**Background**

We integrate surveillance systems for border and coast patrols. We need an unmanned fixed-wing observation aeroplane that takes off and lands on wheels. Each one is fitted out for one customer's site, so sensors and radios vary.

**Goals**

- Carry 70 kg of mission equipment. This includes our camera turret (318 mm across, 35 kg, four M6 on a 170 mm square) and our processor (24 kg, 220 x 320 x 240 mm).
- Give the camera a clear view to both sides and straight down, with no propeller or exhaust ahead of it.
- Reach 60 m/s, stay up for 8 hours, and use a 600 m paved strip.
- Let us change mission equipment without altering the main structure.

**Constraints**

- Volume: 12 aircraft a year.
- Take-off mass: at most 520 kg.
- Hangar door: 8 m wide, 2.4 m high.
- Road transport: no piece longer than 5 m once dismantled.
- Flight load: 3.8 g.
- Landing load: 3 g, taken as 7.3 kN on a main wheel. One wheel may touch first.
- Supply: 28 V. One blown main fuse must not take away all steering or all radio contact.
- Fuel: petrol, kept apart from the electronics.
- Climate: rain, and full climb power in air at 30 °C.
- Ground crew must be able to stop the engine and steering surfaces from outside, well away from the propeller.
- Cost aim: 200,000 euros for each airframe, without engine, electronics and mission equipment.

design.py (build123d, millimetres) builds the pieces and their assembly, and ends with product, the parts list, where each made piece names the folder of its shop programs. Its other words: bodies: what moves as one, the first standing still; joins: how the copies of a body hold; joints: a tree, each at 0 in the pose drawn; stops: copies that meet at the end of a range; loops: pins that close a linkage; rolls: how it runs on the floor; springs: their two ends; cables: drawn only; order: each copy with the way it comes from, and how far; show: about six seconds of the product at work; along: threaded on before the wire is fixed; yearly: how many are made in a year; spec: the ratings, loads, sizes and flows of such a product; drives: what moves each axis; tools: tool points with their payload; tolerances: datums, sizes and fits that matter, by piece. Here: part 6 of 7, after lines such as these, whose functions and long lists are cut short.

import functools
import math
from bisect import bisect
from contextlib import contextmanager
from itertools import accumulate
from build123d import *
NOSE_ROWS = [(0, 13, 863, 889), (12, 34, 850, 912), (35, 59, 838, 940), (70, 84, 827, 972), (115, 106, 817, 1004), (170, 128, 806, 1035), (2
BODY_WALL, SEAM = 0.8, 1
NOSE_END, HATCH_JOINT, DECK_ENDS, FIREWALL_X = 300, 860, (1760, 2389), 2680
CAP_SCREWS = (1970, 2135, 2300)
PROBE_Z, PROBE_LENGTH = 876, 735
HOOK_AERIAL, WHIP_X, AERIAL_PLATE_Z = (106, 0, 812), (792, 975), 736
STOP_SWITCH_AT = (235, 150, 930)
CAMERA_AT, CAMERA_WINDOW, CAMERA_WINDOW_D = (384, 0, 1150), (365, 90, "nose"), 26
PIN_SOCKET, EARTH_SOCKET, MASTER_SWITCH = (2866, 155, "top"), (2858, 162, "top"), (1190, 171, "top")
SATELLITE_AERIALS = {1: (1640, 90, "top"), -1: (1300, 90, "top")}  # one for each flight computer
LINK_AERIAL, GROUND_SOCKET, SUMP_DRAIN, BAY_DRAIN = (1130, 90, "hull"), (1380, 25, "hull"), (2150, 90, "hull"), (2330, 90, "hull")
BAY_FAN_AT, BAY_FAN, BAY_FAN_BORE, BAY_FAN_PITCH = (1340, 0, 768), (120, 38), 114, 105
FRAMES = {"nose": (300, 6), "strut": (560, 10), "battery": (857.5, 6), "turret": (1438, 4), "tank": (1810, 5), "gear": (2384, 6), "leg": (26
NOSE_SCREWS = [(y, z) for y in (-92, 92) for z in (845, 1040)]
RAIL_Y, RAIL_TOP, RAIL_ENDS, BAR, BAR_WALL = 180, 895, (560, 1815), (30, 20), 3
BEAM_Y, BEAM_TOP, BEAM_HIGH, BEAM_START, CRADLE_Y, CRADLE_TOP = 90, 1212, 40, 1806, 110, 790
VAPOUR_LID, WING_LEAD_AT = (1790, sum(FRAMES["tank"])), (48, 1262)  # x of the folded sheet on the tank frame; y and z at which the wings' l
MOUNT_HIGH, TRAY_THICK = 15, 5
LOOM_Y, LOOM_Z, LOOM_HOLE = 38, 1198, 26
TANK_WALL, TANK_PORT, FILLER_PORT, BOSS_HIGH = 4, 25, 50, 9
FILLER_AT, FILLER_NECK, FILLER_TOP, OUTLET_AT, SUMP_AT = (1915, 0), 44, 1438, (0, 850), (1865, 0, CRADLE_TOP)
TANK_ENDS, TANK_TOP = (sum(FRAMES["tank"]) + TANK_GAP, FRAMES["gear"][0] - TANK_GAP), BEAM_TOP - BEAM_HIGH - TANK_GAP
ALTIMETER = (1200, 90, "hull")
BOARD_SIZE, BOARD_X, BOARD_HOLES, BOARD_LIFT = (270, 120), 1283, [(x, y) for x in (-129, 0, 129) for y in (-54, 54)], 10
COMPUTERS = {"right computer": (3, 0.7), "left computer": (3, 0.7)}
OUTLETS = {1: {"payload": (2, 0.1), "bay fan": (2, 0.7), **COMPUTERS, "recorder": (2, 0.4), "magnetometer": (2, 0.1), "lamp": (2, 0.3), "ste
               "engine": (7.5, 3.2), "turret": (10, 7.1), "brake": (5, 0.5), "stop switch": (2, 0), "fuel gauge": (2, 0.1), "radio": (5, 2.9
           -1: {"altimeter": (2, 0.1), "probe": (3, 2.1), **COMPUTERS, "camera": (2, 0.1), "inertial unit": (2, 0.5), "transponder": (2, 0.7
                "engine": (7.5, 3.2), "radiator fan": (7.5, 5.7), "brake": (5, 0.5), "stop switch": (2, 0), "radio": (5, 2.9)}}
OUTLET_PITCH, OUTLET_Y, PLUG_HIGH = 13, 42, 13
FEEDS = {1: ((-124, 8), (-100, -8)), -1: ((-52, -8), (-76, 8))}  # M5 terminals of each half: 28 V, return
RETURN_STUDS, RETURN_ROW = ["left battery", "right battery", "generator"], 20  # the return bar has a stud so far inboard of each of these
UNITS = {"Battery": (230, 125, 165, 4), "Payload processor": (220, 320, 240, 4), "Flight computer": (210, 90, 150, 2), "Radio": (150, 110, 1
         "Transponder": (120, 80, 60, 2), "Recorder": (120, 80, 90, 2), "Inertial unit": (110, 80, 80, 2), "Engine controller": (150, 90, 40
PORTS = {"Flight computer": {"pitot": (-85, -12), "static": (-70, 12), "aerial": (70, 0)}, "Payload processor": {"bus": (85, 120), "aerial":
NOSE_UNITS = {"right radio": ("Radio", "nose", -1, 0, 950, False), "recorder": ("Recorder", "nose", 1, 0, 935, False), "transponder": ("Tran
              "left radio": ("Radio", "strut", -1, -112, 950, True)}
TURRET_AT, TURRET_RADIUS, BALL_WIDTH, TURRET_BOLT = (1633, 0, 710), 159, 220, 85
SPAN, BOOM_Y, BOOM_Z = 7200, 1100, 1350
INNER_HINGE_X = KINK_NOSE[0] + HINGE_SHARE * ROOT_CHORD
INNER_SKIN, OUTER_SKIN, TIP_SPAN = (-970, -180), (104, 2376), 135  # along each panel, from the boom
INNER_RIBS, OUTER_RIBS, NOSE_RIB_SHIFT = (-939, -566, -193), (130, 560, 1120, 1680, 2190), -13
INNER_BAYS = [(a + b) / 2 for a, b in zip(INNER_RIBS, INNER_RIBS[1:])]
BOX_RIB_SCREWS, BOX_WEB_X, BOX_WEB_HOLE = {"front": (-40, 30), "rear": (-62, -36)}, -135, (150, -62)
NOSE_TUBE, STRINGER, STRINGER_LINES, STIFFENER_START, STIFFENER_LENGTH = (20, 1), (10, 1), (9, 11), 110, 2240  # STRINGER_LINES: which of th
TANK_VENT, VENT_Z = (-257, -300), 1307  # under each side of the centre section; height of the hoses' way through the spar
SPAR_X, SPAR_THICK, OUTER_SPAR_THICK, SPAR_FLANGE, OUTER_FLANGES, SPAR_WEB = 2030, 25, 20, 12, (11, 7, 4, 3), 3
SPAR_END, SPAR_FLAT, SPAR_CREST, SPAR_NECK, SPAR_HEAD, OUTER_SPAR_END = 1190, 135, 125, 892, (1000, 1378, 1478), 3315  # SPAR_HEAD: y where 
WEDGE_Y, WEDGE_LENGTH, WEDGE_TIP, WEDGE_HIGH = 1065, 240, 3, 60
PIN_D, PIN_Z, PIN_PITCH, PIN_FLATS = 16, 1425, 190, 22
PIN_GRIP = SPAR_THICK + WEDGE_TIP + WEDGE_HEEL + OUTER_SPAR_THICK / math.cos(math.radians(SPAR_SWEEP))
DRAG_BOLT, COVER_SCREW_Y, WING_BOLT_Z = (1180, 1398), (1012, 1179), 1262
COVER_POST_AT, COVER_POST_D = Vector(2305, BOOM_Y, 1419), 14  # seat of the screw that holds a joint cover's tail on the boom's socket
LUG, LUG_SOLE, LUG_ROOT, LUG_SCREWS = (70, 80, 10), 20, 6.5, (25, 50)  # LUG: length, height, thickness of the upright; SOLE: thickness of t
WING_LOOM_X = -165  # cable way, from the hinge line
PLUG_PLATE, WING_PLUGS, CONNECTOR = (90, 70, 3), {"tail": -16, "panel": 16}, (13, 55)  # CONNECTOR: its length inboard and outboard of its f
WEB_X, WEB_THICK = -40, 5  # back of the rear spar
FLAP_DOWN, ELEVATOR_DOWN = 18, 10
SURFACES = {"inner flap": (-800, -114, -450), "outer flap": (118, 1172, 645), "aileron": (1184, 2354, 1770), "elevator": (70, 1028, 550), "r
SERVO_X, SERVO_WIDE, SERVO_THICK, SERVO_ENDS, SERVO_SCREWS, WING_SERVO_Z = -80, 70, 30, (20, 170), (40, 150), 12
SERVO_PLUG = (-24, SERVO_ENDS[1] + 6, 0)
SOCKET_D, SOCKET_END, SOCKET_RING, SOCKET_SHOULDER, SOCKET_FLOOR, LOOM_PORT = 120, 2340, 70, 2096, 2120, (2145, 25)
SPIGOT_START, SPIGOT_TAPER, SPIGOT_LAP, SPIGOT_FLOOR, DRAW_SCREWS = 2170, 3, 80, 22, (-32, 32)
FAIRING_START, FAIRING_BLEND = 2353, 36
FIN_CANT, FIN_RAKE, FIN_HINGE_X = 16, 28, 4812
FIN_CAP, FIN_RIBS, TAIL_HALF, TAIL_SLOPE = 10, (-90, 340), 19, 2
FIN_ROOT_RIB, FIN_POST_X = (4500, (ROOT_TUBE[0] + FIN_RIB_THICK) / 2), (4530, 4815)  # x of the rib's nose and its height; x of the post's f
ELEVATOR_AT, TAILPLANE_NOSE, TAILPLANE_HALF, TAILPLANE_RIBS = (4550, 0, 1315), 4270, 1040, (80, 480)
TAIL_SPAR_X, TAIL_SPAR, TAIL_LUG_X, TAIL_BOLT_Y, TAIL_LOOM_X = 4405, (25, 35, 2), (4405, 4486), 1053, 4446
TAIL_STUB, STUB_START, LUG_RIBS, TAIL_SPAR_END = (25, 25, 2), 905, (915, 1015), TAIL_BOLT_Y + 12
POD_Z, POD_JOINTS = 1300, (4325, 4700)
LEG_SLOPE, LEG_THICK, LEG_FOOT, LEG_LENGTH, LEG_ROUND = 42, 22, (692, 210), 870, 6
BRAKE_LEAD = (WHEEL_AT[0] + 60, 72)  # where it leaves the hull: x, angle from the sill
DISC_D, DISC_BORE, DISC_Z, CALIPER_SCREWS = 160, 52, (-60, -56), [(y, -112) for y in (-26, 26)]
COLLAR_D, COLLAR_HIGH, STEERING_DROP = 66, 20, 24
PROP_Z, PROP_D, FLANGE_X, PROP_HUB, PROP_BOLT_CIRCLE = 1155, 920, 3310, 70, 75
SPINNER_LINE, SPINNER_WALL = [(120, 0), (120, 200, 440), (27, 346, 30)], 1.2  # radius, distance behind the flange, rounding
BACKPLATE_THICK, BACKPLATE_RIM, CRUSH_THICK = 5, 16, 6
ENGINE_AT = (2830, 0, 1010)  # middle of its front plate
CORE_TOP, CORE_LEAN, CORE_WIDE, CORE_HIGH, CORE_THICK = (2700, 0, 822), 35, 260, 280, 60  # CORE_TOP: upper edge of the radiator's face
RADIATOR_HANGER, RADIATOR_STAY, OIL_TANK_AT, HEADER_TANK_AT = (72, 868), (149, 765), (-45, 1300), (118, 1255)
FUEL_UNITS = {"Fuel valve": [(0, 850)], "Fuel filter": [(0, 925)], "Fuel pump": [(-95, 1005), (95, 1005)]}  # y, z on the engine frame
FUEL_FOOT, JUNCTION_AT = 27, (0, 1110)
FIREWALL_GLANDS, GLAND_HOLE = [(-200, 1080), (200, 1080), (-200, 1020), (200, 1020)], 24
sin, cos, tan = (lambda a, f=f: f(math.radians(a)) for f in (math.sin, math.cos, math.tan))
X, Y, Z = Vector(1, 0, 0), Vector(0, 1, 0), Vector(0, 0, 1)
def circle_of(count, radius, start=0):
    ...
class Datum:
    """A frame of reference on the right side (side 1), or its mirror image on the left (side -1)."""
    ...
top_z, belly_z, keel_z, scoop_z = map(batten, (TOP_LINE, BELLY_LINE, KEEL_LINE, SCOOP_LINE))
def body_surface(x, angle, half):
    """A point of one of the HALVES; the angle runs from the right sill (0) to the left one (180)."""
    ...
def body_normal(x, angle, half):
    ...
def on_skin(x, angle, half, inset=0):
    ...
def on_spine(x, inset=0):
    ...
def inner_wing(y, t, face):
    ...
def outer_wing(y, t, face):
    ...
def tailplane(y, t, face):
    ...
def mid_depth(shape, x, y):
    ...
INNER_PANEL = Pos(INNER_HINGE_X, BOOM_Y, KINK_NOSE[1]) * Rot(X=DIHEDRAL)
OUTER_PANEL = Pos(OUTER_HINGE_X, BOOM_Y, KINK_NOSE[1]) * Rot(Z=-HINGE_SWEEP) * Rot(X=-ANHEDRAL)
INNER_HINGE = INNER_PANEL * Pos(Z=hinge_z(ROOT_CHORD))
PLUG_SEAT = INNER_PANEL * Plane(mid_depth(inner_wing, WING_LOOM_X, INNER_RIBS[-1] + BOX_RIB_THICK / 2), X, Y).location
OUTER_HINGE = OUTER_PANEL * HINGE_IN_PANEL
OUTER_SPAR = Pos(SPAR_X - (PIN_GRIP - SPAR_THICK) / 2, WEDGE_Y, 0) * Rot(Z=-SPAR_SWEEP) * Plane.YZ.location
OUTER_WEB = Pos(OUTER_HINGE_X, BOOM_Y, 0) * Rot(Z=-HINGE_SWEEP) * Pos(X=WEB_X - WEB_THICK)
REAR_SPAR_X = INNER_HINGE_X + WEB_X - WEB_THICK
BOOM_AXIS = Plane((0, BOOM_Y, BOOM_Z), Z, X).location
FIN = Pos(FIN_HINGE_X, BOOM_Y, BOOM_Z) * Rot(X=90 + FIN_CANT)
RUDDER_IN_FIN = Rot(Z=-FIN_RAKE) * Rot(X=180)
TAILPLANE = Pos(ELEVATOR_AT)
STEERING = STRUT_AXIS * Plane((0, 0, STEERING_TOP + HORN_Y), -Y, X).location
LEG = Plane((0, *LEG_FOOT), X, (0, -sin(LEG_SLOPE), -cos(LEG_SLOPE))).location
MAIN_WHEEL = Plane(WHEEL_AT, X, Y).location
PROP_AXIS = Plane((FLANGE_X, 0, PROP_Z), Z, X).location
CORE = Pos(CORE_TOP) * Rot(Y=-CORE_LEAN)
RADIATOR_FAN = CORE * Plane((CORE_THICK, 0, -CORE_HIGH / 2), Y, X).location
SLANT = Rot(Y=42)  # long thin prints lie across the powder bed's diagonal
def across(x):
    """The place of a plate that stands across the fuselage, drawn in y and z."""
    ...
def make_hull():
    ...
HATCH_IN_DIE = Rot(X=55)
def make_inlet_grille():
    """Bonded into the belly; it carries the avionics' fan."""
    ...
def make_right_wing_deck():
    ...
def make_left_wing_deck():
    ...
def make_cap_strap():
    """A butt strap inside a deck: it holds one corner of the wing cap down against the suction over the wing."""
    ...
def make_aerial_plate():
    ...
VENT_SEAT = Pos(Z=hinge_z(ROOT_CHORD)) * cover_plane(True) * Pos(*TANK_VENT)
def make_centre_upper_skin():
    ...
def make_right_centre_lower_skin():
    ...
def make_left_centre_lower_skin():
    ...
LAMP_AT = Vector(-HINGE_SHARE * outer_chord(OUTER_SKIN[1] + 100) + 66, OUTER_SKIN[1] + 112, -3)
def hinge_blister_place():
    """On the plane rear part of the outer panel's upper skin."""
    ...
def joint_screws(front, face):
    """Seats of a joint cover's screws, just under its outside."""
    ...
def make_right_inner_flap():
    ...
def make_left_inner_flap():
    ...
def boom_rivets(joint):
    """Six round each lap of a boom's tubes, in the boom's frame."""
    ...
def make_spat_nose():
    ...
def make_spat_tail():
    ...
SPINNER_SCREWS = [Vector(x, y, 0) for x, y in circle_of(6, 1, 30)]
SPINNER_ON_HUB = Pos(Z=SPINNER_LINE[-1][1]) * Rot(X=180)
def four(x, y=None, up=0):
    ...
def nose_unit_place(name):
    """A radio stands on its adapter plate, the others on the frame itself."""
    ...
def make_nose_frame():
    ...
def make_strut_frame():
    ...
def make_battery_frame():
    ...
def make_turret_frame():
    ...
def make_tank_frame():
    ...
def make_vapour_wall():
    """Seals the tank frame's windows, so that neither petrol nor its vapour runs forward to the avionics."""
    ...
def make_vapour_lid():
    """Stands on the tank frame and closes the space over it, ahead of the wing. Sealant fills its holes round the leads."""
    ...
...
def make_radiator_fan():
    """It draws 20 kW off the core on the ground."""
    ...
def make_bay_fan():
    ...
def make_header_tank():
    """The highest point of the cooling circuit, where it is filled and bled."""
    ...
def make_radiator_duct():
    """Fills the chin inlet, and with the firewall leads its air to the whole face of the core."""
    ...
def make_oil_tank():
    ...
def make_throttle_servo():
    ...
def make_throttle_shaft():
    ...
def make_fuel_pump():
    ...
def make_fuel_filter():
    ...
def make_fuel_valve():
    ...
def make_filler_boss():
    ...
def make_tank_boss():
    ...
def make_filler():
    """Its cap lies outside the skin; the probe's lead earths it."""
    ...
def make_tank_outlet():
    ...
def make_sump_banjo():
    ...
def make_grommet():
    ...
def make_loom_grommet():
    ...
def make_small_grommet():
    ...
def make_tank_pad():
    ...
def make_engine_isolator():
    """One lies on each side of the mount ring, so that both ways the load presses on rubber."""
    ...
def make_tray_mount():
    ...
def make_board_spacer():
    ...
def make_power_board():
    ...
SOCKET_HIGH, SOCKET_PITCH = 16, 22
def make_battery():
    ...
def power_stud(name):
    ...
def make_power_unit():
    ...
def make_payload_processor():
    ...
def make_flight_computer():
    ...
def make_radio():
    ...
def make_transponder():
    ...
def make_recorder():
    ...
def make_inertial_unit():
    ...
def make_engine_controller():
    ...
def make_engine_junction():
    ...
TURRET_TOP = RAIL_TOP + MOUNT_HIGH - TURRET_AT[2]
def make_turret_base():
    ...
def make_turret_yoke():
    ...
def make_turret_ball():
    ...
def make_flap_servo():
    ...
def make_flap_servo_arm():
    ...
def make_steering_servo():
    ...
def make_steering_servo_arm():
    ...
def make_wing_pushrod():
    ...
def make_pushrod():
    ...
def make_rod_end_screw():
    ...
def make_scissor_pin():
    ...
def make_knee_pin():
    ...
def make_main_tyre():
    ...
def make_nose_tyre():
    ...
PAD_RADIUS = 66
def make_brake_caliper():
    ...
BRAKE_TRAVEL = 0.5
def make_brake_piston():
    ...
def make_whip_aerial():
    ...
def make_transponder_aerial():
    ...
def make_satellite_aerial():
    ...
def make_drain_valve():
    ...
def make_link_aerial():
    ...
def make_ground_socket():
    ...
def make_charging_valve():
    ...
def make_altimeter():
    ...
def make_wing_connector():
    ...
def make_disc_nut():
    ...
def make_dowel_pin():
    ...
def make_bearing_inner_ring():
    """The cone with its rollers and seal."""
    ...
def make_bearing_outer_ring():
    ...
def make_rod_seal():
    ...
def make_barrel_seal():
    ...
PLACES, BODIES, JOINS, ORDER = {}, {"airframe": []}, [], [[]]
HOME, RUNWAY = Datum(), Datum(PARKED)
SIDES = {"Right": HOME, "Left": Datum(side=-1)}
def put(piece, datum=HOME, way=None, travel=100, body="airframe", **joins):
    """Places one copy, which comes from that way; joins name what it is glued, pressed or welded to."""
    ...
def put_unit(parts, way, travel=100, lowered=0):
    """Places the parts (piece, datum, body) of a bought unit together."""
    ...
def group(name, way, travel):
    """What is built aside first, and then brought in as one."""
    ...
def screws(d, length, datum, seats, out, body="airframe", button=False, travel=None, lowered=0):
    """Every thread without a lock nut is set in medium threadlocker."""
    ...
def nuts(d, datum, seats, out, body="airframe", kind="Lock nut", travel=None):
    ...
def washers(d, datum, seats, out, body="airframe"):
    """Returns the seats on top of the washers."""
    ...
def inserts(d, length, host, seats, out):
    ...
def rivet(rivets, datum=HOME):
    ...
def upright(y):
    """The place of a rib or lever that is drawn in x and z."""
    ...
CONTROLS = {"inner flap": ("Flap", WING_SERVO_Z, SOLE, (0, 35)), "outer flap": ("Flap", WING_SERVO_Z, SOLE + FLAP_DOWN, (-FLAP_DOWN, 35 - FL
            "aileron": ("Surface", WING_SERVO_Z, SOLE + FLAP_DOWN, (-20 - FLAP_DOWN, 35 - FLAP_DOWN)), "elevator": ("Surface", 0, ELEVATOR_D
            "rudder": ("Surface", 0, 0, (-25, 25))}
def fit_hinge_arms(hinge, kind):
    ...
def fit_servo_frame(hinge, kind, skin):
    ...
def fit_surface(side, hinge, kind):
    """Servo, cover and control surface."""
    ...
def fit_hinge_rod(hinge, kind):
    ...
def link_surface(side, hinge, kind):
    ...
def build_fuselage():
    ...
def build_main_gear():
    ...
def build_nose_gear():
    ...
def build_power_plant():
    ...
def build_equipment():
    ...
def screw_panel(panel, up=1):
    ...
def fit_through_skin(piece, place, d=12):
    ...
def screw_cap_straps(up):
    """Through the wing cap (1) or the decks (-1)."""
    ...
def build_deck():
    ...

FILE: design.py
def build_centre_section():
    with group("centre section", Z, 400):
        spar = put("Centre spar", HOME * across(SPAR_X + SPAR_THICK / 2))
        middle = put("Centre rib", HOME * upright(0), Z, 250, glue=spar)
        web = put("Centre rear spar", HOME * across(REAR_SPAR_X + WEB_THICK / 2), X, glue=middle)
        for side, datum in SIDES.items():
            panel, hinge = datum * INNER_PANEL, datum * INNER_HINGE
            put("Boom socket", datum * BOOM_AXIS, X, 320, glue=web)
            screws(12, 50, datum, [(SPAR_X, BOOM_Y, BOOM_Z)], -X)
            fit_hinge_arms(hinge, "inner flap")
            boxes = [put("Centre box rib", panel * upright(y), panel.way(Z), 200, glue=[spar, web]) for y in INNER_RIBS]
            screws(8, 40, datum, [(SPAR_X, y, z) for y, z in box_rib_screws("front")], -X)
            screws(8, 20, datum, [(REAR_SPAR_X + WEB_THICK, y, z) for y, z in box_rib_screws("rear")], X)
            noses = [put("Centre nose rib", panel * upright(y + NOSE_RIB_SHIFT), panel.way(Z), 200, glue=spar) for y in INNER_RIBS]
            ribs = [*boxes, *noses, put("Centre nose tube", panel.facing(nose_centre(inner_wing, INNER_SKIN[0]), Y), -X, glue=noses)]
            ribs += [put("Box web", panel * Pos(Y=y), panel.way(Z), 200, glue=boxes[k:k + 2]) for k, y in enumerate(INNER_BAYS)]
            put("Tail grommet", panel.facing((BOX_WEB_X, INNER_BAYS[1] + BOX_WEB_HOLE[0], BOX_WEB_HOLE[1]), X), X, 10, press=ribs[-1])
            cleats = [put("Spar cleat", panel * Plane(CLEAT_CORNER + Y * y, -Z, -X).location, panel.way(Z), glue=web) for y in INNER_BAYS]
            with group(f"{side.lower()} wing plugs", panel.way(Y), 20):
                seat = datum * PLUG_SEAT
                put("Plug plate", seat, glue=boxes[-1])
                for x in WING_PLUGS.values():
                    put("Wing connector", seat * Pos(x, 0, PLUG_PLATE[2]), seat.way(Z), 20)
                    nuts(16, seat, [(x, 0, 0)], -Z, kind="Thin nut")
            with group(f"{side.lower()} centre sole", panel.way(-Z), 150):
                sole = put(f"{side} centre lower skin", panel, glue=[*ribs, spar, web])
                fit_servo_frame(hinge, "inner flap", sole)
                vent = panel * VENT_SEAT
                put("Small grommet", vent.facing((0, 0, 0), -Z), vent.way(-Z), 10, press=sole)
            for y in INNER_BAYS:
                rivet(box_web_rivets(y), panel)
            put("Centre upper skin", panel * Pos(Y=sum(INNER_SKIN) / 2), panel.way(Z), 150, glue=[*ribs, spar, *cleats, sole])
            fit_surface(side, hinge, "inner flap")
            fit_hinge_rod(hinge, "inner flap")
            link_surface(side, hinge, "inner flap")
    for x, thick, length in ((SPAR_X, SPAR_THICK, 50), (REAR_SPAR_X, WEB_THICK, 30)):
        screws(12, length, HOME, [(x - LUG[2], y, WING_BOLT_Z) for y in (-BEAM_Y, BEAM_Y)], -X, lowered=300)
        nuts(12, HOME, [(x + thick, y, WING_BOLT_Z) for y in (-BEAM_Y, BEAM_Y)], X, travel=17)


def build_outer_panels():
    for side, datum in SIDES.items():
        panel, hinge, kinds = datum * OUTER_PANEL, datum * OUTER_HINGE, ("outer flap", "aileron")
        with group(f"{side.lower()} outer panel", datum.way(Y), 350):
            spar = put(f"{side} outer spar", datum * OUTER_SPAR)
            for x, turn, way in ((SPAR_X, 0, X), (SPAR_X + SPAR_THICK - PIN_GRIP, 180, -X)):
                put("Spar wedge", datum * Pos(x, WEDGE_Y, PIN_Z) * Rot(Z=turn), way, glue=spar)
            noses, boxes = ([put(f"Outer {part} rib {n}", panel * upright(y), panel.way(way), glue=spar) for n, y in enumerate(OUTER_RIBS, 1)] for part, way in (("nose", -X), ("box", X)))
            with group(f"{side.lower()} outer rear spar", X, 100):
                web = put(f"{side} outer rear spar", datum * OUTER_WEB, glue=boxes)
                for kind in kinds:
                    fit_hinge_arms(hinge, kind)
            root, tip = (nose_centre(outer_wing, y) for y in (STIFFENER_START, OUTER_SKIN[1]))
            noses.append(put("Wing nose tube", panel.facing(root, tip - root), panel.way(-X), glue=noses))
            stiffeners = [put("Stringer", place, place.way(Z), glue=boxes) for line in STRINGER_LINES for place in [panel * stringer_place(line)]]
            stiffeners.append(put("Shroud cleat", panel * shroud_place(), panel.way(Z), glue=web))
            rivet(shroud_rivets("spar"), panel * shroud_place())
            with group(f"{side.lower()} outer sole", panel.way(-Z), 150):
                sole = put(f"{side} outer lower skin", panel, glue=[*noses, *boxes, spar, web])
                for kind in kinds:
                    fit_servo_frame(hinge, kind, sole)
            back = put(f"{side} outer upper skin", panel, panel.way(Z), 150, glue=[*noses, *boxes, spar, *stiffeners, sole])
            rivet(shroud_rivets("skin"), panel * shroud_place())
            put("Hinge blister", panel * hinge_blister_place(), panel.way(Z), 20, glue=back)
            for kind in kinds:
                fit_surface(side, hinge, kind)
            fit_hinge_rod(hinge, "outer flap")
            for kind in kinds:
                link_surface(side, hinge, kind)
            tip = put(f"{side} wing tip", panel * SLANT.inverse(), panel.way(Y), 60, glue=[sole, back])
            put("Tip lamp", panel * Plane(LAMP_AT, X, Y).location, panel.way(Y), 40, glue=tip)  # bedded in silicone
        pins = [WEDGE_Y + k * PIN_PITCH / 2 for k in (1, -1)]
        put_unit([("Spar pin", datum.facing((SPAR_X + SPAR_THICK - PIN_GRIP, y, PIN_Z), -X), "airframe") for y in pins], -X, 130)
        nuts(12, datum, washers(12, datum, [(SPAR_X + SPAR_THICK, y, PIN_Z) for y in pins], X), X)
        screws(8, 20, datum, [(REAR_SPAR_X + 2 * WEB_THICK, *DRAG_BOLT)], X)
        nuts(8, datum, [(REAR_SPAR_X, *DRAG_BOLT)], -X)


def build_fin(side, datum):
    """Returns the cone that its boom is bonded to."""
    plane, hinge, inboard = datum * FIN, datum * FIN * RUDDER_IN_FIN, datum.way(-Y)
    with group(f"{side.lower()} fin", datum.way(Y), 300):
        tube = put(f"{side} fin root tube", plane * Pos(X=-FIN_HINGE_X))
        spar = put("Fin spar", hinge * across(WEB_X - WEB_THICK / 2), X, weld=tube)  # TIG
        root = put("Fin root rib", plane * upright(FIN_ROOT_RIB[1]), plane.way(Y), weld=tube)
        post = put("Fin post", plane * Pos(POST_FOOT) * Rot(Z=90 - POST_LEAN), plane.way(Z), weld=root)
        ribs = [root, put("Fin upper rib", plane * upright(FIN_RIBS[1]), plane.way(Y), weld=[post, spar])]
        for piece, x in zip(("Tailplane rear lug", "Tailplane lug"), TAIL_LUG_X[::-1]):
            put(piece, datum * Pos(0, BOOM_Y, BOOM_Z) * across(x), -X, 260, glue=tube)
        for at, out in TAIL_LEADS:
            put("Tail grommet", plane.facing(at - X * FIN_HINGE_X, out), plane.way(out), 10, press=tube)
        fit_hinge_arms(hinge, "rudder")
        with group(f"{side.lower()} fin inside", inboard, 150):
            inside = put(f"{side} fin inner skin", plane, glue=[spar, *ribs])
            fit_servo_frame(hinge, "rudder", inside)
        ribs.append(put("Fin lower rib", plane * upright(FIN_RIBS[0]), plane.way(-Z), glue=inside))
        outside = put(f"{side} fin outer skin", plane, plane.way(-Z), glue=[spar, inside, *ribs])
        cone = put("Tail cone", datum * BOOM_AXIS, -X, 220, glue=tube)
        fit_surface(side, hinge, "rudder")
        for piece, way in (("Fin top cap", -Y), ("Fin bottom cap", Y)):
            put(piece, plane, hinge.way(way), 40, glue=[inside, outside])
        fit_hinge_rod(hinge, "rudder")
        link_surface(side, hinge, "rudder")
    screws(8, 16, datum, [(x, TAIL_BOLT_Y, ELEVATOR_AT[2] - high / 2) for x, (_, high, _) in zip(TAIL_LUG_X, (TAIL_SPAR, TAIL_STUB))], -Z)
    return cone


def build_boom(side, datum, cone):
    """From the tail forward, so that each lap is riveted through the tube's open end."""
    axis, middle = datum * BOOM_AXIS, HOME * Pos(datum.point(0, BOOM_Y, BOOM_Z))
    rear = put("Rear boom", axis, -X, glue=cone)
    rivet(boom_rivets("cone"), axis)
    ring = put("Boom ring", axis, -X, glue=rear)
    rivet(boom_rivets("rear"), axis)
    boom = put("Boom", axis, -X, glue=ring)
    with group(f"{side.lower()} boom fairing", -X, 1100):
        right = put("Right boom fairing", middle)
        left = put("Left boom fairing", middle, -Y, weld=right)  # TIG
    rivet(boom_rivets("ring"), axis)
    put("Fairing former", middle * across(FAIRING_START), -X, glue=[boom, right, left])
    put("Boom spigot", axis, -X, 120, glue=boom)
    rivet(boom_rivets("root"), axis)


def build_tail():
    hinges = {side: datum * TAILPLANE for side, datum in SIDES.items()}
    with group("tail", X, 600):
        spar = put("Tailplane spar", HOME * Pos(TAIL_SPAR_X, 0, ELEVATOR_AT[2]))
        ribs = [put("Tailplane rib", hinge * upright(y), hinge.way(Y), 1100, glue=spar) for hinge in hinges.values() for y in TAILPLANE_RIBS]
        stubs = {}
        for side, hinge in hinges.items():
            ribs += [put("Lug rib", hinge * upright(y), hinge.way(Y), 200, glue=spar) for y in LUG_RIBS]
            stubs[side] = put("Stub spar", hinge * Pos(X=TAIL_LUG_X[1] - ELEVATOR_AT[0]), hinge.way(Y), 200, glue=ribs[-2:])
        leading_edge = put("Tailplane nose tube", hinges["Right"].facing(nose_centre(tailplane, -TAIL_NOSE_HALF), Y), -X, glue=ribs)
        with group("tailplane web", X, 100):
            web = put("Tailplane web", hinges["Right"] * across(WEB_X - WEB_THICK / 2), glue=ribs)
            put("Small grommet", hinges["Right"].facing((WEB_X - WEB_THICK, 0, 0), -X), -X, 10, press=web)
            for hinge in hinges.values():
                fit_hinge_arms(hinge, "elevator")
        with group("tailplane sole", -Z, 100):
            sole = put("Tailplane lower skin", hinges["Right"], glue=[*ribs, web, leading_edge])
            for hinge in hinges.values():
                fit_servo_frame(hinge, "elevator", sole)
        skins = [sole, put("Tailplane upper skin", hinges["Right"], Z, glue=[*ribs, web, leading_edge, sole])]
        put("Pod nose", HOME, -X, 200, glue=skins)
        pod = put("Pod body", HOME, X, 250, glue=skins)
        with group("pod tail", X, 60):
            cone = put("Pod tail", glue=pod)  # sealed on with silicone, which is cut to reach the magnetometer
            put("Magnetometer", HOME.facing((POD_JOINTS[1] - 5, 0, POD_Z), X), -X, 80, glue=cone)  # bedded in silicone
        for side, hinge in hinges.items():
            put(f"{side} tailplane root", hinge, hinge.way(Y), 60, glue=[spar, stubs[side], *skins])
            fit_surface(side, hinge, "elevator")
        fit_hinge_rod(hinges["Right"], "elevator")
        for side, datum in SIDES.items():
            link_surface(side, hinges[side], "elevator")
            build_boom(side, datum, build_fin(side, datum))
    for datum in SIDES.values():
        screws(8, 90, datum, [(SOCKET_SHOULDER, BOOM_Y + y, BOOM_Z) for y in DRAW_SCREWS], -X)


def close_wing():
    for side, datum in SIDES.items():
        for piece, front, faces, way in (("belly", False, (-1,), -Z), ("cover", False, (1,), Z), ("nose", True, (1, -1), -X)):
            put(f"{side} joint {piece}", datum, way, 280)
            for face in faces:
                for seat in joint_screws(front, face):
                    grip = abs(seat.Z - SPAR_HEAD[2 if face > 0 else 1])
                    screws(4, next(length for length in (16, 25, 30) if length > grip + 5), datum, [seat], Z * face, button=True)
        screws(4, 16, datum, [COVER_POST_AT], Z, button=True, travel=90)
    cap = put("Wing cap", HOME, Z, 150)
    put("Filler grommet", HOME * Pos(*FILLER_AT, top_z(FILLER_AT[0])), Z, 30, press=cap)
    for at, normal in map(on_spine, CAP_SCREWS):
        screws(4, 8, HOME, [at], normal, button=True)
    screw_cap_straps(1)


def close_fuselage():
    with group("nose", -X, 100):
        cone = put("Nose cone")
        inserts(5, 10, cone, [(NOSE_END, y, z) for y, z in NOSE_SCREWS], X)
        put("Air data probe", HOME * Plane((0, 0, PROBE_Z), -Z, -X).location, -X, 70)
        nuts(16, HOME, washers(16, HOME, [(NOSE_ROWS[2][0], 0, PROBE_Z)], X), X, kind="Thin nut")
        put("Hook aerial", HOME * Pos(HOOK_AERIAL), -Z, 40)
        nuts(6, HOME, [Vector(HOOK_AERIAL) + Z * 22], Z, travel=90)
        put("Stop switch", HOME.facing(STOP_SWITCH_AT, Y), Y, 50)
        nuts(16, HOME, washers(16, HOME, [Vector(STOP_SWITCH_AT) - Y * 14], -Y), -Y, kind="Thin nut")
    screws(5, 16, HOME, washers(5, HOME, [(sum(FRAMES["nose"]), y, z) for y, z in NOSE_SCREWS], X), X)
    with group("nose hatch", Z, 400):
        hatch = put("Nose hatch")
        mount = put("Camera mount", HOME, -Z, glue=hatch)
        put("Pilot camera", HOME.facing(CAMERA_AT, X), X, 70, glue=mount)  # bedded in silicone
    screw_panel("nose")
    with group("avionics hatch", Z, 500):
        hatch = put("Avionics hatch")
        put("Outlet hood", HOME, Y, glue=hatch)
        for place in SATELLITE_AERIALS.values():
            fit_through_skin("Satellite aerial", place)
        fit_through_skin("Master switch", MASTER_SWITCH)
    screw_panel("avionics")
    with group("service hatch", Z, 550):
        right = put("Right service hatch", HOME * HATCH_IN_DIE.inverse())
        put("Left service hatch", SIDES["Left"] * HATCH_IN_DIE.inverse(), -Y, weld=right)  # TIG
    screw_panel("service")
    with group("upper cowl", Z, 500):
        put("Upper cowl")
        fit_through_skin("Pin socket", PIN_SOCKET)
        fit_through_skin("Earth socket", EARTH_SOCKET)
    screw_panel("cowl")
    put("Lower cowl", HOME, -Z, 500)
    screw_panel("cowl", -1)
    put("Cowl tail", HOME, X)
    for up in (1, -1):
        screw_panel("cowl tail", up)


def fit_propeller():
    hub, top = HOME * PROP_AXIS, BACKPLATE_THICK + PROP_HUB
    for piece in ("Spinner backplate", "Propeller"):
        put(piece, hub, X, 60, "propeller")
    with group("crush plate", X, 60):
        put("Crush plate", hub * Pos(Z=top), body="propeller")
        put("Spinner stem", hub, X, 60, "propeller")
        screws(8, 20, hub, [Z * top], -Z, "propeller")
    screws(8, 90, hub, [(x, y, top + CRUSH_THICK) for x, y in PROP_BOLTS], Z, "propeller")
    put("Spinner", hub * SPINNER_ON_HUB, X, 360, "propeller")
    screws(6, 12, hub, [Z * SPINNER_LINE[-1][1]], Z, "propeller", button=True)
    for out in SPINNER_SCREWS:
        screws(4, 8, hub, [out * SPINNER_LINE[0][0] + Z * BACKPLATE_RIM * 0.65], out, "propeller", button=True)


def build_aircraft():
    for stage in (build_fuselage, build_main_gear, build_nose_gear, build_power_plant, build_equipment, build_deck, build_centre_section, build_outer_panels, build_tail,
                  close_wing, close_fuselage, fit_propeller):
        stage()


def copies(name, part):
    return [place * part for place in PLACES[name]]


# ======== Cables and hoses
# They are laid while the structure is open, and tied to it every 200 mm and before each plug; ties and plugs are left out
CABLES = []
DECK_Z = RAIL_TOP + MOUNT_HIGH + TRAY_THICK
TRAY_TOPS = {"Battery tray": RAIL_TOP + TRAY_THICK, "Avionics tray": DECK_Z, "Turret plate": DECK_Z}
PLUG_Z = DECK_Z + BOARD_LIFT + PLUG_HIGH
THIN, LEAD, FEEDER, HOSE = 3, 5, 10, 9
LANES = {"rudder": (0, 0), "elevator": (-1, 1), "magnetometer": (1, -1), "lamp": (-1, 0), "aileron": (0, -1), "outer flap": (0, 1), "inner flap": (1, 0)}
LOOM_LANES = {"brake": {1: (0.5, -7), -1: (6, -5)}, "engine": {1: (0.5, 7), -1: (6, 4)}}  # in the right and left grommet over the tank; the right one also takes the engine's return


def cable(d, *corners, finish="black rubber"):
    """Straight runs between corners, which are rounded to four diameters."""
    corners = list(map(Vector, corners))
    runs = [b - a for a, b in zip(corners, corners[1:])]
    setbacks = [0, *(4 * d * max(tan(a.get_angle(b) / 2), 0.2) for a, b in zip(runs, runs[1:])), 0]
    through = [["airframe", RUNWAY.point(start + run.normalized() * s), RUNWAY.way(run)] for start, run, near, far in zip(corners, runs, setbacks, setbacks[1:])
               for share in [min(0.95 * run.length / max(near + far, 1), 1)] for s in (near * share, run.length - far * share)]
    CABLES.append({"d": d, "finish": finish, "through": through})


def outlet_x(side, name):
    return (list(OUTLETS[side]).index(name) - len(OUTLETS[1]) // 2) * OUTLET_PITCH


def from_board(side, name, z):
    return [(BOARD_X + outlet_x(side, name), side * OUTLET_Y, height) for height in (PLUG_Z, z)]


def to_unit(name, z, side=0, socket=-1):
    """Down from that height into the front (-1) or rear (1) socket of a boxed unit, or a port by its name."""
    x, y, top = next((x, y, TRAY_TOPS[tray]) for tray, units in LOADS.items() for unit, x, y in units if unit == name and y * side >= 0)
    u, v = PORTS[name][socket] if isinstance(socket, str) else (socket * SOCKET_PITCH, 0)
    return [(x + u, y + v, height) for height in (z, top + UNITS[name][2] + SOCKET_HIGH)]


def from_power_unit(name, z):
    stud = power_stud(name)
    return [stud, (stud.X, stud.Y, z)]


def from_return_bar(name, z):
    return [Vector(p) + Y * RETURN_ROW for p in from_power_unit(name, z)]


def to_fitting(place, run=40):
    return [on_skin(*place, 14 + inset)[0] for inset in (run, 0)]


def over_tank(side, y, z):
    return [(x, side * (LOOM_Y + y), LOOM_Z + z) for x in (FRAMES["tank"][0] - 40, FRAMES["gear"][0] + 50)]


def through_firewall(gland, y, z):
    return [Vector(x, y, z) + (0, *FIREWALL_GLANDS[gland]) for x in (PAD_X - 55, PAD_X + 50)]


def to_servo(hinge, kind, run=45):
    plug = Vector(SERVO_X, SURFACES[kind][2], CONTROLS[kind][1]) + SERVO_PLUG
    return [hinge.point(plug + Y * run), hinge.point(plug)]


def lay_wing_leads(datum):
    """Under the main spar, out through the ribs, and down the boom to the tail."""
    side, inner, outer, plane, tail = datum.side, datum * INNER_PANEL, datum * OUTER_PANEL, datum * FIN * Pos(X=-FIN_HINGE_X), datum * TAILPLANE
    root = [datum.point(p) for p in ((1600, *WING_LEAD_AT), (1850, *WING_LEAD_AT), (1960, 48, 1219), (2090, 48, 1219), (INNER_HINGE_X + WING_LOOM_X, 48, 1275))]
    centre = [inner.point(mid_depth(inner_wing, WING_LOOM_X, y)) for y in (INNER_RIBS[0] - 25, INNER_RIBS[1] + 40)]
    ribs = [datum.point(2210, BOOM_Y, 1440), *(outer.point(mid_depth(outer_wing, outer_loom_x(y), y)) for y in OUTER_RIBS)]
    boom = [datum.point(p) for p in ((LOOM_PORT[0], 1030, 1445), (LOOM_PORT[0], BOOM_Y, 1445), (LOOM_PORT[0], BOOM_Y, BOOM_Z), (2500, BOOM_Y, BOOM_Z), (4380, BOOM_Y, BOOM_Z))]

    def to_tailplane(x):
        return [plane.point(X * x - ELEVATOR_LEAD * 6), plane.point(X * x + ELEVATOR_LEAD * 40), datum.point(x, 900, ELEVATOR_AT[2])]

    def u_turn(hinge, kind):
        turn, plug = to_servo(hinge, kind)
        return [turn - hinge.way(X) * (62 if kind == "inner flap" else 50), turn, plug]
    routes = {"outer flap": ("panel", ribs[:3], u_turn(datum * OUTER_HINGE, "outer flap")),
              "aileron": ("panel", ribs[:5], u_turn(datum * OUTER_HINGE, "aileron")),
              "lamp": ("panel", ribs, [outer.point(LAMP_AT + p) for p in ((0, -170, -7), (0, -70, 0), (0, -16, 0))]),
              "elevator": ("tail", boom, [*to_tailplane(TAIL_LOOM_X + 3), to_servo(tail, "elevator")[1]]),
              "rudder": ("tail", boom, to_servo(datum * FIN * RUDDER_IN_FIN, "rudder", 107)),
              "magnetometer": ("tail", boom, [*to_tailplane(TAIL_LOOM_X - 2), *((x, y, ELEVATOR_AT[2]) for x, y in ((4426, 780), (4426, 545), (4460, 500), (4460, 0), (4525, 0))),
                                              (4570, 0, POD_Z - 6), (POD_JOINTS[1] - 50, 0, POD_Z), (POD_JOINTS[1] - 13, 0, POD_Z)])}
    for number, name in enumerate(name for name in OUTLETS[side] if name in LANES):
        (x, y), d = LANES[name], LEAD if name in CONTROLS else THIN
        lane = Vector(x, y * side, -x - y) * (LEAD + 0.3)
        inboard = [*from_board(side, name, 1274 - 6 * number), *(p + lane for p in root + centre)]
        if name in routes:
            plug, shared, own = routes[name]
            pin = datum * PLUG_SEAT * Pos(WING_PLUGS[plug] + 4 * x, 4 * (x + y), PLUG_PLATE[2])
            cable(d, *inboard, *(pin.point(0, 0, -CONNECTOR[0] - run) for run in (60, 0)))
            cable(d, *(pin.point(0, 0, CONNECTOR[1] + run) for run in (0, 28)), *(p + lane for p in shared), *own)
        else:
            cable(d, *inboard, *u_turn(datum * INNER_HINGE, name))

def lay_nose_leads():
    def to_nose(side, name, lane):
        """Over the batteries and through the strut frame: past the steering servo on the right, over the radio on the left."""
        way = [(575, 100, 1045), (535, 100, 1040), (525, 135, 1000), (440, 135, 960)] if side > 0 else [(535, 100, 1090), (440, 95, 1068)]
        return [*from_board(side, name, 1184 + lane), *((x, side * y, z + lane) for x, y, z in ((850, OUTLET_Y, 1184), (770, 37, 1125), (675, 40, 1112), (615, 100, 1104), *way))]

    def plug(name, socket):
        return [Datum(nose_unit_place(name)).point(socket * SOCKET_PITCH, 0, UNITS[NOSE_UNITS[name][0]][2] + SOCKET_HIGH + run) for run in (28, 0)]

    def into_cone(y, z):
        return [(375, math.copysign(100, y), z + 10), (335, y, z), (270, y, z)]
    steering = HOME * STEERING * Pos(SERVO_X, STEERING_DROP, 0) * Pos(SERVO_PLUG)
    cable(LEAD, *to_nose(1, "steering", 12)[:-2], steering.point(0, 25, 45), steering.point(0, 25, 0), steering.point(0, 0, 0))
    cable(LEAD, *to_nose(1, "recorder", 6), *plug("recorder", 1))
    cable(LEAD, *to_nose(1, "radio", 0), *into_cone(30, 862), (126, 30, 870), *plug("right radio", 1))
    cable(LEAD, *to_nose(-1, "radio", -12), (386, -112, 1030), *plug("left radio", 1))
    cable(LEAD, *to_nose(-1, "transponder", 6), (415, -40, 1055), *plug("transponder", 1))
    cable(THIN, *to_nose(-1, "camera", 12)[:-1], (470, -70, 1115), *(Vector(CAMERA_AT) + X * run for run in (80, 44)))
    for side, way in ((1, into_cone(46, 868)), (-1, [(360, -105, 1000), *into_cone(-46, 868), (240, 0, 856)])):
        cable(THIN, *to_nose(side, "stop switch", -6), *way, *(Vector(STOP_SWITCH_AT) + (2 * side, -y, z) for y, z in ((58, -56), (58, 0), (38, 0))))
    cable(LEAD, *to_nose(-1, "probe", 0), (368, -95, 1000), *into_cone(-36, 864), (130, 0, PROBE_Z), (52, 0, PROBE_Z))
    # Coaxial leads to the aerials under the nose
    cable(THIN, *(Vector(HOOK_AERIAL) + p for p in ((0, 0, 32), (0, 0, 46), (14, -22, 75))), *plug("right radio", -1))
    for x, name, way in zip(WHIP_X, ("left radio", "transponder"), ([(620, -82, 835), (420, -82, 835), (386, -112, 875)], [(830, -30, 840), (620, -70, 830), (415, -66, 835), (415, -50, 1000)])):
        cable(THIN, (x, 0, AERIAL_PLATE_Z + 11), (x, 0, 835), *way, *plug(name, -1))


def lay_cabin_leads():
    for side in (1, -1):
        for name, computer in zip(COMPUTERS, (1, -1)):
            cable(LEAD, *from_board(side, name, 1114 + 4 * side), *to_unit("Flight computer", 1114 + 4 * side, computer, side))
    cable(LEAD, *from_board(-1, "inertial unit", 1132), *to_unit("Inertial unit", 1132))
    cable(LEAD, *from_board(1, "payload", 1205), *to_unit("Payload processor", 1205, socket="bus"))
    cable(THIN, *from_board(1, "bay fan", 1094), (1160, 215, 1094), (1160, 215, 840), *(Vector(BAY_FAN_AT) + (-BAY_FAN[0] / 2 - run, 40, 30) for run in (30, 0)))
    cable(THIN, *from_board(1, "fuel gauge", 1225), (1600, 15, 1262), (1760, 0, 1262), (FILLER_AT[0] - FILLER_NECK / 2, 0, 1262))
    cable(8, *from_board(1, "turret", 1122), (*TURRET_AT[:2], 1122), Vector(TURRET_AT) + Z * (TURRET_TOP + 17))
    # A pitot and a static hose for each flight computer
    for (side, port), (y, z) in zip([(side, port) for side in (1, -1) for port in ("pitot", "static")], four(3.7)):
        way = [(52, 0, PROBE_Z), (130, 0, PROBE_Z), (320, -15, 846), (440, -100, 830), (600, -100, 830), (870, -70, 850), (1000, -70, 870), (1143, side * 222, 860), (1143, side * 222, 1128)]
        cable(4, *(Vector(p) + (z * (p[0] > 1100), y, z) for p in way), *to_unit("Flight computer", 1128 + z, side, port))
    cable(THIN, *from_board(-1, "altimeter", 1088), (1160, -215, 1088), (1160, -215, 850), (ALTIMETER[0], 0, 850), on_skin(*ALTIMETER, BODY_WALL + 50)[0])
    # Coaxial leads: video and aerials
    cable(THIN, Vector(TURRET_AT) + (9, 0, TURRET_TOP + 17), (TURRET_AT[0] + 9, 0, 1235), *to_unit("Payload processor", 1235))
    cable(LEAD, *to_fitting(LINK_AERIAL, 60)[::-1], (1070, -212, 850), (1070, -212, 1130), (1080, -175, 1200), *to_unit("Payload processor", 1200, socket="aerial"))
    for side, place in SATELLITE_AERIALS.items():
        cable(THIN, *to_fitting(place, 50)[::-1], (1380, side * 110, 1270), *to_unit("Flight computer", 1200, side, "aerial"))


def lay_feeders():
    """All heavy current meets in the power unit."""
    arch, red = FRAMES["turret"][0] + 30, "#b02820 plastic"
    for side, name in ((1, "right"), (-1, "left")):
        z = 1186 + 6 * side
        cable(FEEDER, *from_power_unit(name + " battery", z), (arch, -170, z), (1140, -80, z), (900, side * 60, 1180), (850, side * 60, 1180), *to_unit("Battery", 1150, side, 1), finish=red)
        z = 1256 + 6 * side
        cable(FEEDER, *from_return_bar(name + " battery", 1080), (1580, side * 8 - 110, 1130), (arch, side * 8 - 82, z), (1140, side * 8 - 75, z), (1040, side * 45 - 30, z),
              (900, side * 75, 1200), (850, side * 78, 1195), *to_unit("Battery", 1165, side, -1))
        for (x, y), core, finish in zip(FEEDS[side], (-4, 4), (red, "black rubber")):
            z = 1156 + 8 * side + core
            cable(7, *(Vector(p) + X * core for p in from_power_unit(name + " bus", z)), (arch, -190, z), (BOARD_X + x, -110, z), *((BOARD_X + x, y, v) for v in (z, PLUG_Z)), finish=finish)
    cable(8, *from_power_unit("payload", 1206), (arch, -150, 1215), (1130, -90, 1215), *to_unit("Payload processor", 1215, socket=1))
    cable(8, *from_power_unit("ground socket", 1128), (arch, -205, 1128), (1420, -150, 1128), (1420, 150, 1160), (GROUND_SOCKET[0], 225, 1100), *to_fitting(GROUND_SOCKET, 45))
    cable(THIN, *from_power_unit("master switch", 1060), (arch, -225, 1060), (1300, -225, 1060), *to_fitting(MASTER_SWITCH, 30))


def lay_engine_leads():
    x, _, z = ENGINE_AT
    for side, name, gland, terminal in ((1, "generator", 1, GENERATOR_AT - X * 140), (-1, "starter", 0, STARTER_AT - X * 160)):
        datum = Datum(side=side)
        cable(FEEDER, *from_power_unit(name, LOOM_Z), (power_stud(name).X, side * (LOOM_Y - 5), LOOM_Z), over_tank(side, -5, 0)[1], (2510, side * 55, 1135),
              *through_firewall(gland, 0, 3.5), (x, side * 200, 1090), terminal - X * 60, terminal, finish="#b02820 plastic")
        hole, normal, leg = body_surface(*BRAKE_LEAD, "hull"), body_normal(*BRAKE_LEAD, "hull"), datum * LEG
        cable(4, *from_board(side, "brake", LOOM_Z - 5), *over_tank(side, *LOOM_LANES["brake"][side]), *(datum.point(p) for p in ((BRAKE_LEAD[0], 22, 1000), (BRAKE_LEAD[0], 22, 720), hole - normal * 14, hole + normal * 20)),
              *(leg.point(BRAKE_LEAD[0], s, LEG_THICK / 2 + 2.5) for s in (600, 110)), *((datum * MAIN_WHEEL).point(PAD_RADIUS, 0, DISC_Z[0] - s) for s in (130, 66)))
    # Generator and starter return through the engine's case, which stands on rubber: this lead's lug lies under one of the generator's screws
    lug, (fore, aft) = GENERATOR_AT + Vector(-16, *ACCESSORY_EARS["Generator"][1]), over_tank(1, 5.5, 0)
    stud, rise = from_return_bar("generator", LOOM_Z - 30)
    cable(FEEDER, stud, rise, (rise.X, 56, rise.Z), fore, aft, (2465, 64, 1100), (2520, 200, 1035), *through_firewall(3, 0, 3.5), (x, 215, 1040), lug + (-110, 40, 0), lug - X * 50, lug)
    # The controller's two multicore cables run over the tank to the junction, where they part
    supply, outputs = (Vector(FRAMES["engine"][0] - UNITS["Engine junction"][2] - SOCKET_HIGH, y, JUNCTION_AT[1]) for y in (-SOCKET_PITCH, SOCKET_PITCH))
    feed, trunk = (Vector(to_unit("Engine controller", 0, socket=end)[1]) for end in (-1, 1))
    for side in (1, -1):
        cable(6, *from_board(side, "engine", feed.Z + 80), (BOARD_X + 62, 40 * side - 30, feed.Z + 80), *(feed + (0, 4 * side, run) for run in (80, 0)))
        cable(6, *(trunk + (0, 4 * side, run) for run in (0, LOOM_Z + 22 - trunk.Z)), *over_tank(side, *LOOM_LANES["engine"][side]), *(supply + (-run, 4 * side, 0) for run in (70, 0)))
    core, fan = Datum(CORE), Datum(RADIATOR_FAN)
    cable(LEAD, *from_board(-1, "radiator fan", LOOM_Z + 10), *over_tank(-1, 0.5, 8), (2570, 200, 1015), *through_firewall(3, 0, -5), (2770, 200, 900), fan.point(150, 0, 75), fan.point(70, 0, 48), fan.point(45, 0, 48))
    nipple, top = FRAMES["engine"][0] - 21, FRAMES["engine"][0] - 43
    (_, valve), (_, strainer), (pump_y, pump) = (places[-1] for places in FUEL_UNITS.values())
    pin, normal = on_skin(*PIN_SOCKET)
    branches = [*([(top - 45, side * pump_y, pump + 8), (top, side * pump_y, pump)] for side in (1, -1)), [(top - 50, 0, valve), (top + 4, 0, valve)],
                *([*through_firewall(1, 2 * up, -5), (x + 112, 200, z + 28 * up), (x + 112, 165, z + 28 * up)] for up in (1, -1)),  # ignition
                [*through_firewall(0, 2, -5), *(THROTTLE_AT + p for p in ((-40, -30, 85), (80, 0, 70), (80, 0, 14)))],
                [*through_firewall(0, -2, -5), pin - normal * 45 - X * 30, pin - normal * 40, pin - normal * 14],
                [*through_firewall(0, 5.6, -2.5), (x - 35, -207, 1092), (x + 10, -165, 1140), *(STARTER_AT + (-s, 0, 18) for s in (215, 160))],  # starter solenoid
                [*through_firewall(1, -5.6, -2.5), (x + 42, 160, z), (x + 42, 100, z)],  # injector, speed pickups and temperature sensors
                [*through_firewall(2, 0, 6), (PAD_X + 50, -60, 1180), (PAD_X + 50, -60, OIL_TANK_AT[1] - 48)]]  # oil pump
    for branch, (u, v) in zip(branches, circle_of(len(branches), 6)):
        cable(THIN, outputs + (0, u, v), outputs + (-35, u, v), *branch)
    cable(THIN, *to_fitting(EARTH_SOCKET, 12)[::-1], (PAD_X + 80, -215, 1125), (PAD_X, -215, 1125), finish="copper")  # bonding braid to the firewall
    # Petrol: tank, valve, filter, two pumps in series (one stands by), injector. Then oil and coolant. Each hose end has a clip, which is left out
    hoses = [[(TANK_ENDS[1] + BOSS_HIGH + 32, *OUTLET_AT), (2540, *OUTLET_AT), (2570, 110, valve), (nipple, 110, valve), (nipple, 42, valve)],
             [(nipple, -42, valve), (nipple, -100, valve), (nipple, -100, strainer), (nipple, -49, strainer)],
             [(nipple, 49, strainer), (nipple, 200, strainer), (nipple, 200, pump), (nipple, pump_y + 56, pump)],
             [(nipple, pump_y - 56, pump), (nipple, 56 - pump_y, pump)],
             [(nipple, -pump_y - 56, pump), (nipple, -255, pump), (2550, -255, 1025), (2550, -185, 1025), *through_firewall(2, 0, -2), *(THROTTLE_AT + p for p in ((-30, -70, -75), (0, 0, -75), (0, 0, -23)))]]
    for hose in hoses:
        cable(HOSE, *hose)
    outlet, floor = Vector(TANK_ENDS[1], *OUTLET_AT), CRADLE_TOP + TANK_WALL + HOSE / 2 + 1
    cable(HOSE, outlet - X * (12 - BOSS_HIGH), outlet - X * 60, (outlet.X - 150, 0, floor), (outlet.X - 230, 0, floor))  # weighted pick-up
    banjo = Vector(SUMP_AT) + (12, 0, -BOSS_HIGH - 6)
    cable(6, banjo, banjo + X * 150, *to_fitting(SUMP_DRAIN))
    for datum in SIDES.values():  # the tank breathes under the wings, above its own top and far outboard of inlet, exhaust and propeller
        panel, way = datum * INNER_PANEL, [(FILLER_AT[0] + FILLER_NECK / 2 - 1.5, 8, VENT_Z), (INNER_HINGE_X + TANK_VENT[0], 8, VENT_Z)]
        cable(6, *map(datum.point, way), datum.point(way[1][0], 220, VENT_Z + 3), *((panel * VENT_SEAT).point(0, 0, height) for height in (62, -20)))
    cable(6, (PAD_X + 60, -15, OIL_TANK_AT[1] - 48), (PAD_X + 60, -15, 1190), (x + 40, -15, 1190), (x + 40, -15, z + 122))
    for side in (1, -1):
        cable(20, (x + 42, side * 122, z - 82), (x + 42, side * 195, z - 82), (x + 80, side * 135, z - 180), *(core.point(CORE_THICK + run, side * 116, 20 - CORE_HIGH) for run in (90, 0)))
    y, floor, top = HEADER_TANK_AT[0], HEADER_TANK_AT[1] - 20, core.point(CORE_THICK / 3, HEADER_TANK_AT[0], 0)
    cable(12, (top.X, y, floor), top)  # the header tank fills the radiator, and bleeds the engine's jacket
    cable(6, (PAD_X + 75, y - 18, floor), (PAD_X + 75, y - 18, 1175), (x + 40, 15, 1175), (x + 40, 15, z + 122))


def lay_cables():
    lay_nose_leads()
    lay_cabin_leads()
    lay_feeders()
    lay_engine_leads()
    for datum in SIDES.values():
        lay_wing_leads(datum)


def flight(turns, flap, aileron, elevator, rudder, **more):
    flaps = {f"{side} {kind} flap": flap - drawn for side in ("left", "right") for kind, drawn in (("inner", 0), ("outer", FLAP_DOWN))}
    return {"propeller": 360 * turns, **flaps, "left aileron": aileron[0] - FLAP_DOWN, "right aileron": aileron[1] - FLAP_DOWN, "left elevator": elevator - ELEVATOR_DOWN,
            "right elevator": elevator - ELEVATOR_DOWN, "left rudder": rudder, "right rudder": -rudder, **more}


BRAKING = {"left brake": BRAKE_TRAVEL, "right brake": BRAKE_TRAVEL}
SHOW = [{"move": flight(2, 0, (-20, 20), 20, 20, steering=25, pan=90, tilt=-45), "seconds": 1.5},
        {"move": flight(4, 0, (20, -20), 0, -20, steering=0, pan=270, tilt=-90, throttle=20), "seconds": 1.5},
        {"move": flight(9, 10, (10, 10), -20, 0, roll=1500, pan=360, tilt=0, throttle=60), "seconds": 2},
        {"move": flight(10, 35, (25, 25), -10, 0, roll=2000, suspension=50, throttle=0, **BRAKING), "seconds": 1.5}]


if __name__ == "__main__":
    build_aircraft()
    lay_cables()
    assembly = Compound(children=[
        *copies("Right sill", make_right_sill()),  # Right sill
        *copies("Right longeron", make_right_longeron()),  # Right longeron
        *copies("Left longeron", make_left_longeron()),  # Left longeron
        *copies("Tank pad", make_tank_pad()),  # Tank pad
        *copies("Tank frame", make_tank_frame()),  # Tank frame
        *copies("Vapour wall", make_vapour_wall()),  # Vapour wall
        *copies("Vapour lid", make_vapour_lid()),  # Vapour lid
        *copies("Frame cleat", make_frame_cleat()),  # Frame cleat
        *copies("Tank cradle", make_tank_cradle()),  # Tank cradle
        *copies("Gear frame", make_gear_frame()),  # Gear frame
        *copies("Fuel tank", make_fuel_tank()),  # Fuel tank
        *copies("Filler boss", make_filler_boss()),  # Filler boss
        *copies("Tank boss", make_tank_boss()),  # Tank boss
        *copies("Loom grommet", make_loom_grommet()),  # Loom grommet
        *copies("Filler", make_filler()),  # Filler
        *copies("Tank outlet", make_tank_outlet()),  # Tank outlet
        *copies("Sump banjo", make_sump_banjo()),  # Sump banjo
        *copies("Wing beam", make_wing_beam()),  # Wing beam
        *copies("Wing lug", make_wing_lug()),  # Wing lug
        *copies("Engine frame", make_engine_frame()),  # Engine frame
        *copies("Firewall", make_firewall()),  # Firewall
        *copies("Grommet", make_grommet()),  # Grommet
        *copies("Fuel valve", make_fuel_valve()),  # Fuel valve
        *copies("Fuel filter", make_fuel_filter()),  # Fuel filter
        *copies("Fuel pump", make_fuel_pump()),  # Fuel pump
        *copies("Engine controller", make_engine_controller()),  # Engine controller
        *copies("Engine junction", make_engine_junction()),  # Engine junction
        *copies("Strut frame", make_strut_frame()),  # Strut frame
        *copies("Battery frame", make_battery_frame()),  # Battery frame
        *copies("Turret frame", make_turret_frame()),  # Turret frame
        *copies("Leg frame", make_leg_frame()),  # Leg frame
        *copies("Left sill", make_left_sill()),  # Left sill
        *copies("Rail", make_rail()),  # Rail
        *copies("Gear saddle", make_gear_saddle()),  # Gear saddle
        *copies("Dowel pin", make_dowel_pin()),  # Dowel pin
        *copies("Hull", make_hull()),  # Hull
        *copies("Drain valve", make_drain_valve()),  # Drain valve
        *copies("Small grommet", make_small_grommet()),  # Small grommet
        *copies("Link aerial", make_link_aerial()),  # Link aerial
        *copies("Ground socket", make_ground_socket()),  # Ground socket
        *copies("Inlet grille", make_inlet_grille()),  # Inlet grille
        *copies("Bay fan", make_bay_fan()),  # Bay fan
        *copies("Nose frame", make_nose_frame()),  # Nose frame
        *copies("Altimeter", make_altimeter()),  # Altimeter
        *copies("Aerial plate", make_aerial_plate()),  # Aerial plate
        *copies("Whip aerial", make_whip_aerial()),  # Whip aerial
        *copies("Transponder aerial", make_transponder_aerial()),  # Transponder aerial
        *copies("Main leg", make_main_leg()),  # Main leg
        *copies("Knuckle", make_knuckle()),  # Knuckle
        *copies("Main axle", make_main_axle()),  # Main axle
        *copies("Wheel half", make_wheel_half()),  # Wheel half
        *copies("Bearing outer ring", make_bearing_outer_ring()),  # Bearing outer ring
        *copies("Bearing inner ring", make_bearing_inner_ring()),  # Bearing inner ring
        *copies("Main tyre", make_main_tyre()),  # Main tyre
        *copies("Bearing spacer", make_bearing_spacer()),  # Bearing spacer
        *copies("Disc carrier", make_disc_carrier()),  # Disc carrier
        *copies("Brake disc", make_brake_disc()),  # Brake disc
        *copies("Disc nut", make_disc_nut()),  # Disc nut
        *copies("Brake caliper", make_brake_caliper()),  # Brake caliper
        *copies("Brake piston", make_brake_piston()),  # Brake piston
        *copies("Strut barrel", make_strut_barrel()),  # Strut barrel
        *copies("Lower seat", make_lower_seat()),  # Lower seat
        *copies("Steering bush", make_steering_bush()),  # Steering bush
        *copies("Upper seat", make_upper_seat()),  # Upper seat
        *copies("Steering plate", make_steering_plate()),  # Steering plate
        *copies("Steering servo", make_steering_servo()),  # Steering servo
        *copies("Steering servo arm", make_steering_servo_arm()),  # Steering servo arm
        *copies("Steering arm", make_steering_arm()),  # Steering arm
        *copies("Strut cap", make_strut_cap()),  # Strut cap
        *copies("Barrel seal", make_barrel_seal()),  # Barrel seal
        *copies("Pushrod", make_pushrod()),  # Pushrod
        *copies("Rod end screw", make_rod_end_screw()),  # Rod end screw
        *copies("Strut spring", make_strut_spring()),  # Strut spring
        *copies("Strut gland", make_strut_gland()),  # Strut gland
        *copies("Rod seal", make_rod_seal()),  # Rod seal
        *copies("Strut piston", make_strut_piston()),  # Strut piston
        *copies("Piston head", make_piston_head()),  # Piston head
        *copies("Scissor collar", make_scissor_collar()),  # Scissor collar
        *copies("Charging valve", make_charging_valve()),  # Charging valve
        *copies("Fork crown", make_fork_crown()),  # Fork crown
        *copies("Nose fork", make_nose_fork()),  # Nose fork
        *copies("Nose tyre", make_nose_tyre()),  # Nose tyre
        *copies("Fork spacer", make_fork_spacer()),  # Fork spacer
        *copies("Nose axle", make_nose_axle()),  # Nose axle
        *copies("Spat nose", make_spat_nose()),  # Spat nose
        *copies("Spat tail", make_spat_tail()),  # Spat tail
        *copies("Scissor link", make_scissor_link()),  # Scissor link
        *copies("Scissor pin", make_scissor_pin()),  # Scissor pin
        *copies("Knee pin", make_knee_pin()),  # Knee pin
        *copies("Radiator", make_radiator()),  # Radiator
        *copies("Radiator duct", make_radiator_duct()),  # Radiator duct
        *copies("Radiator fan", make_radiator_fan()),  # Radiator fan
        *copies("Oil tank", make_oil_tank()),  # Oil tank
        *copies("Header tank", make_header_tank()),  # Header tank
        *copies("Mount ring", make_mount_ring()),  # Mount ring
        *copies("Mount strut", make_mount_strut()),  # Mount strut
        *copies("Mount foot", make_mount_foot()),  # Mount foot
        *copies("Engine", make_engine()),  # Engine
        *copies("Generator", make_generator()),  # Generator
        *copies("Starter", make_starter()),  # Starter
        *copies("Propeller shaft", make_propeller_shaft()),  # Propeller shaft
        *copies("Throttle servo", make_throttle_servo()),  # Throttle servo
        *copies("Throttle shaft", make_throttle_shaft()),  # Throttle shaft
        *copies("Air filter", make_air_filter()),  # Air filter
        *copies("Silencer", make_silencer()),  # Silencer
        *copies("Engine isolator", make_engine_isolator()),  # Engine isolator
        *copies("Isolator sleeve", make_isolator_sleeve()),  # Isolator sleeve
        *copies("Snubber washer", make_snubber_washer()),  # Snubber washer
        *copies("Power unit", make_power_unit()),  # Power unit
        *copies("Tray mount", make_tray_mount()),  # Tray mount
        *copies("Turret plate", make_turret_plate()),  # Turret plate
        *copies("Turret base", make_turret_base()),  # Turret base
        *copies("Turret yoke", make_turret_yoke()),  # Turret yoke
        *copies("Turret ball", make_turret_ball()),  # Turret ball
        *copies("Radio plate", make_radio_plate()),  # Radio plate
        *copies("Radio", make_radio()),  # Radio
        *copies("Transponder", make_transponder()),  # Transponder
        *copies("Inertial unit", make_inertial_unit()),  # Inertial unit
        *copies("Recorder", make_recorder()),  # Recorder
        *copies("Avionics tray", make_avionics_tray()),  # Avionics tray
        *copies("Board spacer", make_board_spacer()),  # Board spacer
        *copies("Power board", make_power_board()),  # Power board
        *copies("Payload processor", make_payload_processor()),  # Payload processor
        *copies("Flight computer", make_flight_computer()),  # Flight computer
        *copies("Battery tray", make_battery_tray()),  # Battery tray
        *copies("Battery", make_battery()),  # Battery
        *copies("Right wing deck", make_right_wing_deck()),  # Right wing deck
        *copies("Left wing deck", make_left_wing_deck()),  # Left wing deck
        *copies("Cap strap", make_cap_strap()),  # Cap strap
        *copies("Satellite aerial", make_satellite_aerial()),  # Satellite aerial
        *copies("Centre spar", make_centre_spar()),  # Centre spar
        *copies("Centre rib", make_centre_rib()),  # Centre rib
        *copies("Centre rear spar", make_centre_rear_spar()),  # Centre rear spar
        *copies("Boom socket", make_boom_socket()),  # Boom socket
        *copies("Hinge arm", make_hinge_arm()),  # Hinge arm
        *copies("Centre nose rib", make_centre_nose_rib()),  # Centre nose rib
        *copies("Centre nose tube", make_centre_nose_tube()),  # Centre nose tube
        *copies("Centre box rib", make_centre_box_rib()),  # Centre box rib
        *copies("Box web", make_box_web()),  # Box web
        *copies("Spar cleat", make_spar_cleat()),  # Spar cleat
        *copies("Plug plate", make_plug_plate()),  # Plug plate
        *copies("Wing connector", make_wing_connector()),  # Wing connector
        *copies("Right centre lower skin", make_right_centre_lower_skin()),  # Right centre lower skin
        *copies("Servo frame", make_servo_frame()),  # Servo frame
        *copies("Centre upper skin", make_centre_upper_skin()),  # Centre upper skin
        *copies("Flap servo", make_flap_servo()),  # Flap servo
        *copies("Flap servo arm", make_flap_servo_arm()),  # Flap servo arm
        *copies("Servo cover", make_servo_cover()),  # Servo cover
        *copies("Right inner flap", make_right_inner_flap()),  # Right inner flap
        *copies("Inner flap rib", make_inner_flap_rib()),  # Inner flap rib
        *copies("Inner flap horn rib", make_inner_flap_horn_rib()),  # Inner flap horn rib
        *copies("Horn", make_horn()),  # Horn
        *copies("Inner flap rod", make_inner_flap_rod()),  # Inner flap rod
        *copies("Wing pushrod", make_wing_pushrod()),  # Wing pushrod
        *copies("Left centre lower skin", make_left_centre_lower_skin()),  # Left centre lower skin
        *copies("Left inner flap", make_left_inner_flap()),  # Left inner flap
        *copies("Right outer spar", make_right_outer_spar()),  # Right outer spar
        *copies("Spar wedge", make_spar_wedge()),  # Spar wedge
        *copies("Outer nose rib 1", make_outer_nose_rib_1()),  # Outer nose rib 1
        *copies("Outer nose rib 2", make_outer_nose_rib_2()),  # Outer nose rib 2
        *copies("Outer nose rib 3", make_outer_nose_rib_3()),  # Outer nose rib 3
        *copies("Outer nose rib 4", make_outer_nose_rib_4()),  # Outer nose rib 4
        *copies("Outer nose rib 5", make_outer_nose_rib_5()),  # Outer nose rib 5
        *copies("Outer box rib 1", make_outer_box_rib_1()),  # Outer box rib 1
        *copies("Outer box rib 2", make_outer_box_rib_2()),  # Outer box rib 2
        *copies("Outer box rib 3", make_outer_box_rib_3()),  # Outer box rib 3
        *copies("Outer box rib 4", make_outer_box_rib_4()),  # Outer box rib 4
        *copies("Outer box rib 5", make_outer_box_rib_5()),  # Outer box rib 5
        *copies("Right outer rear spar", make_right_outer_rear_spar()),  # Right outer rear spar
        *copies("Wing nose tube", make_wing_nose_tube()),  # Wing nose tube
        *copies("Stringer", make_stringer()),  # Stringer
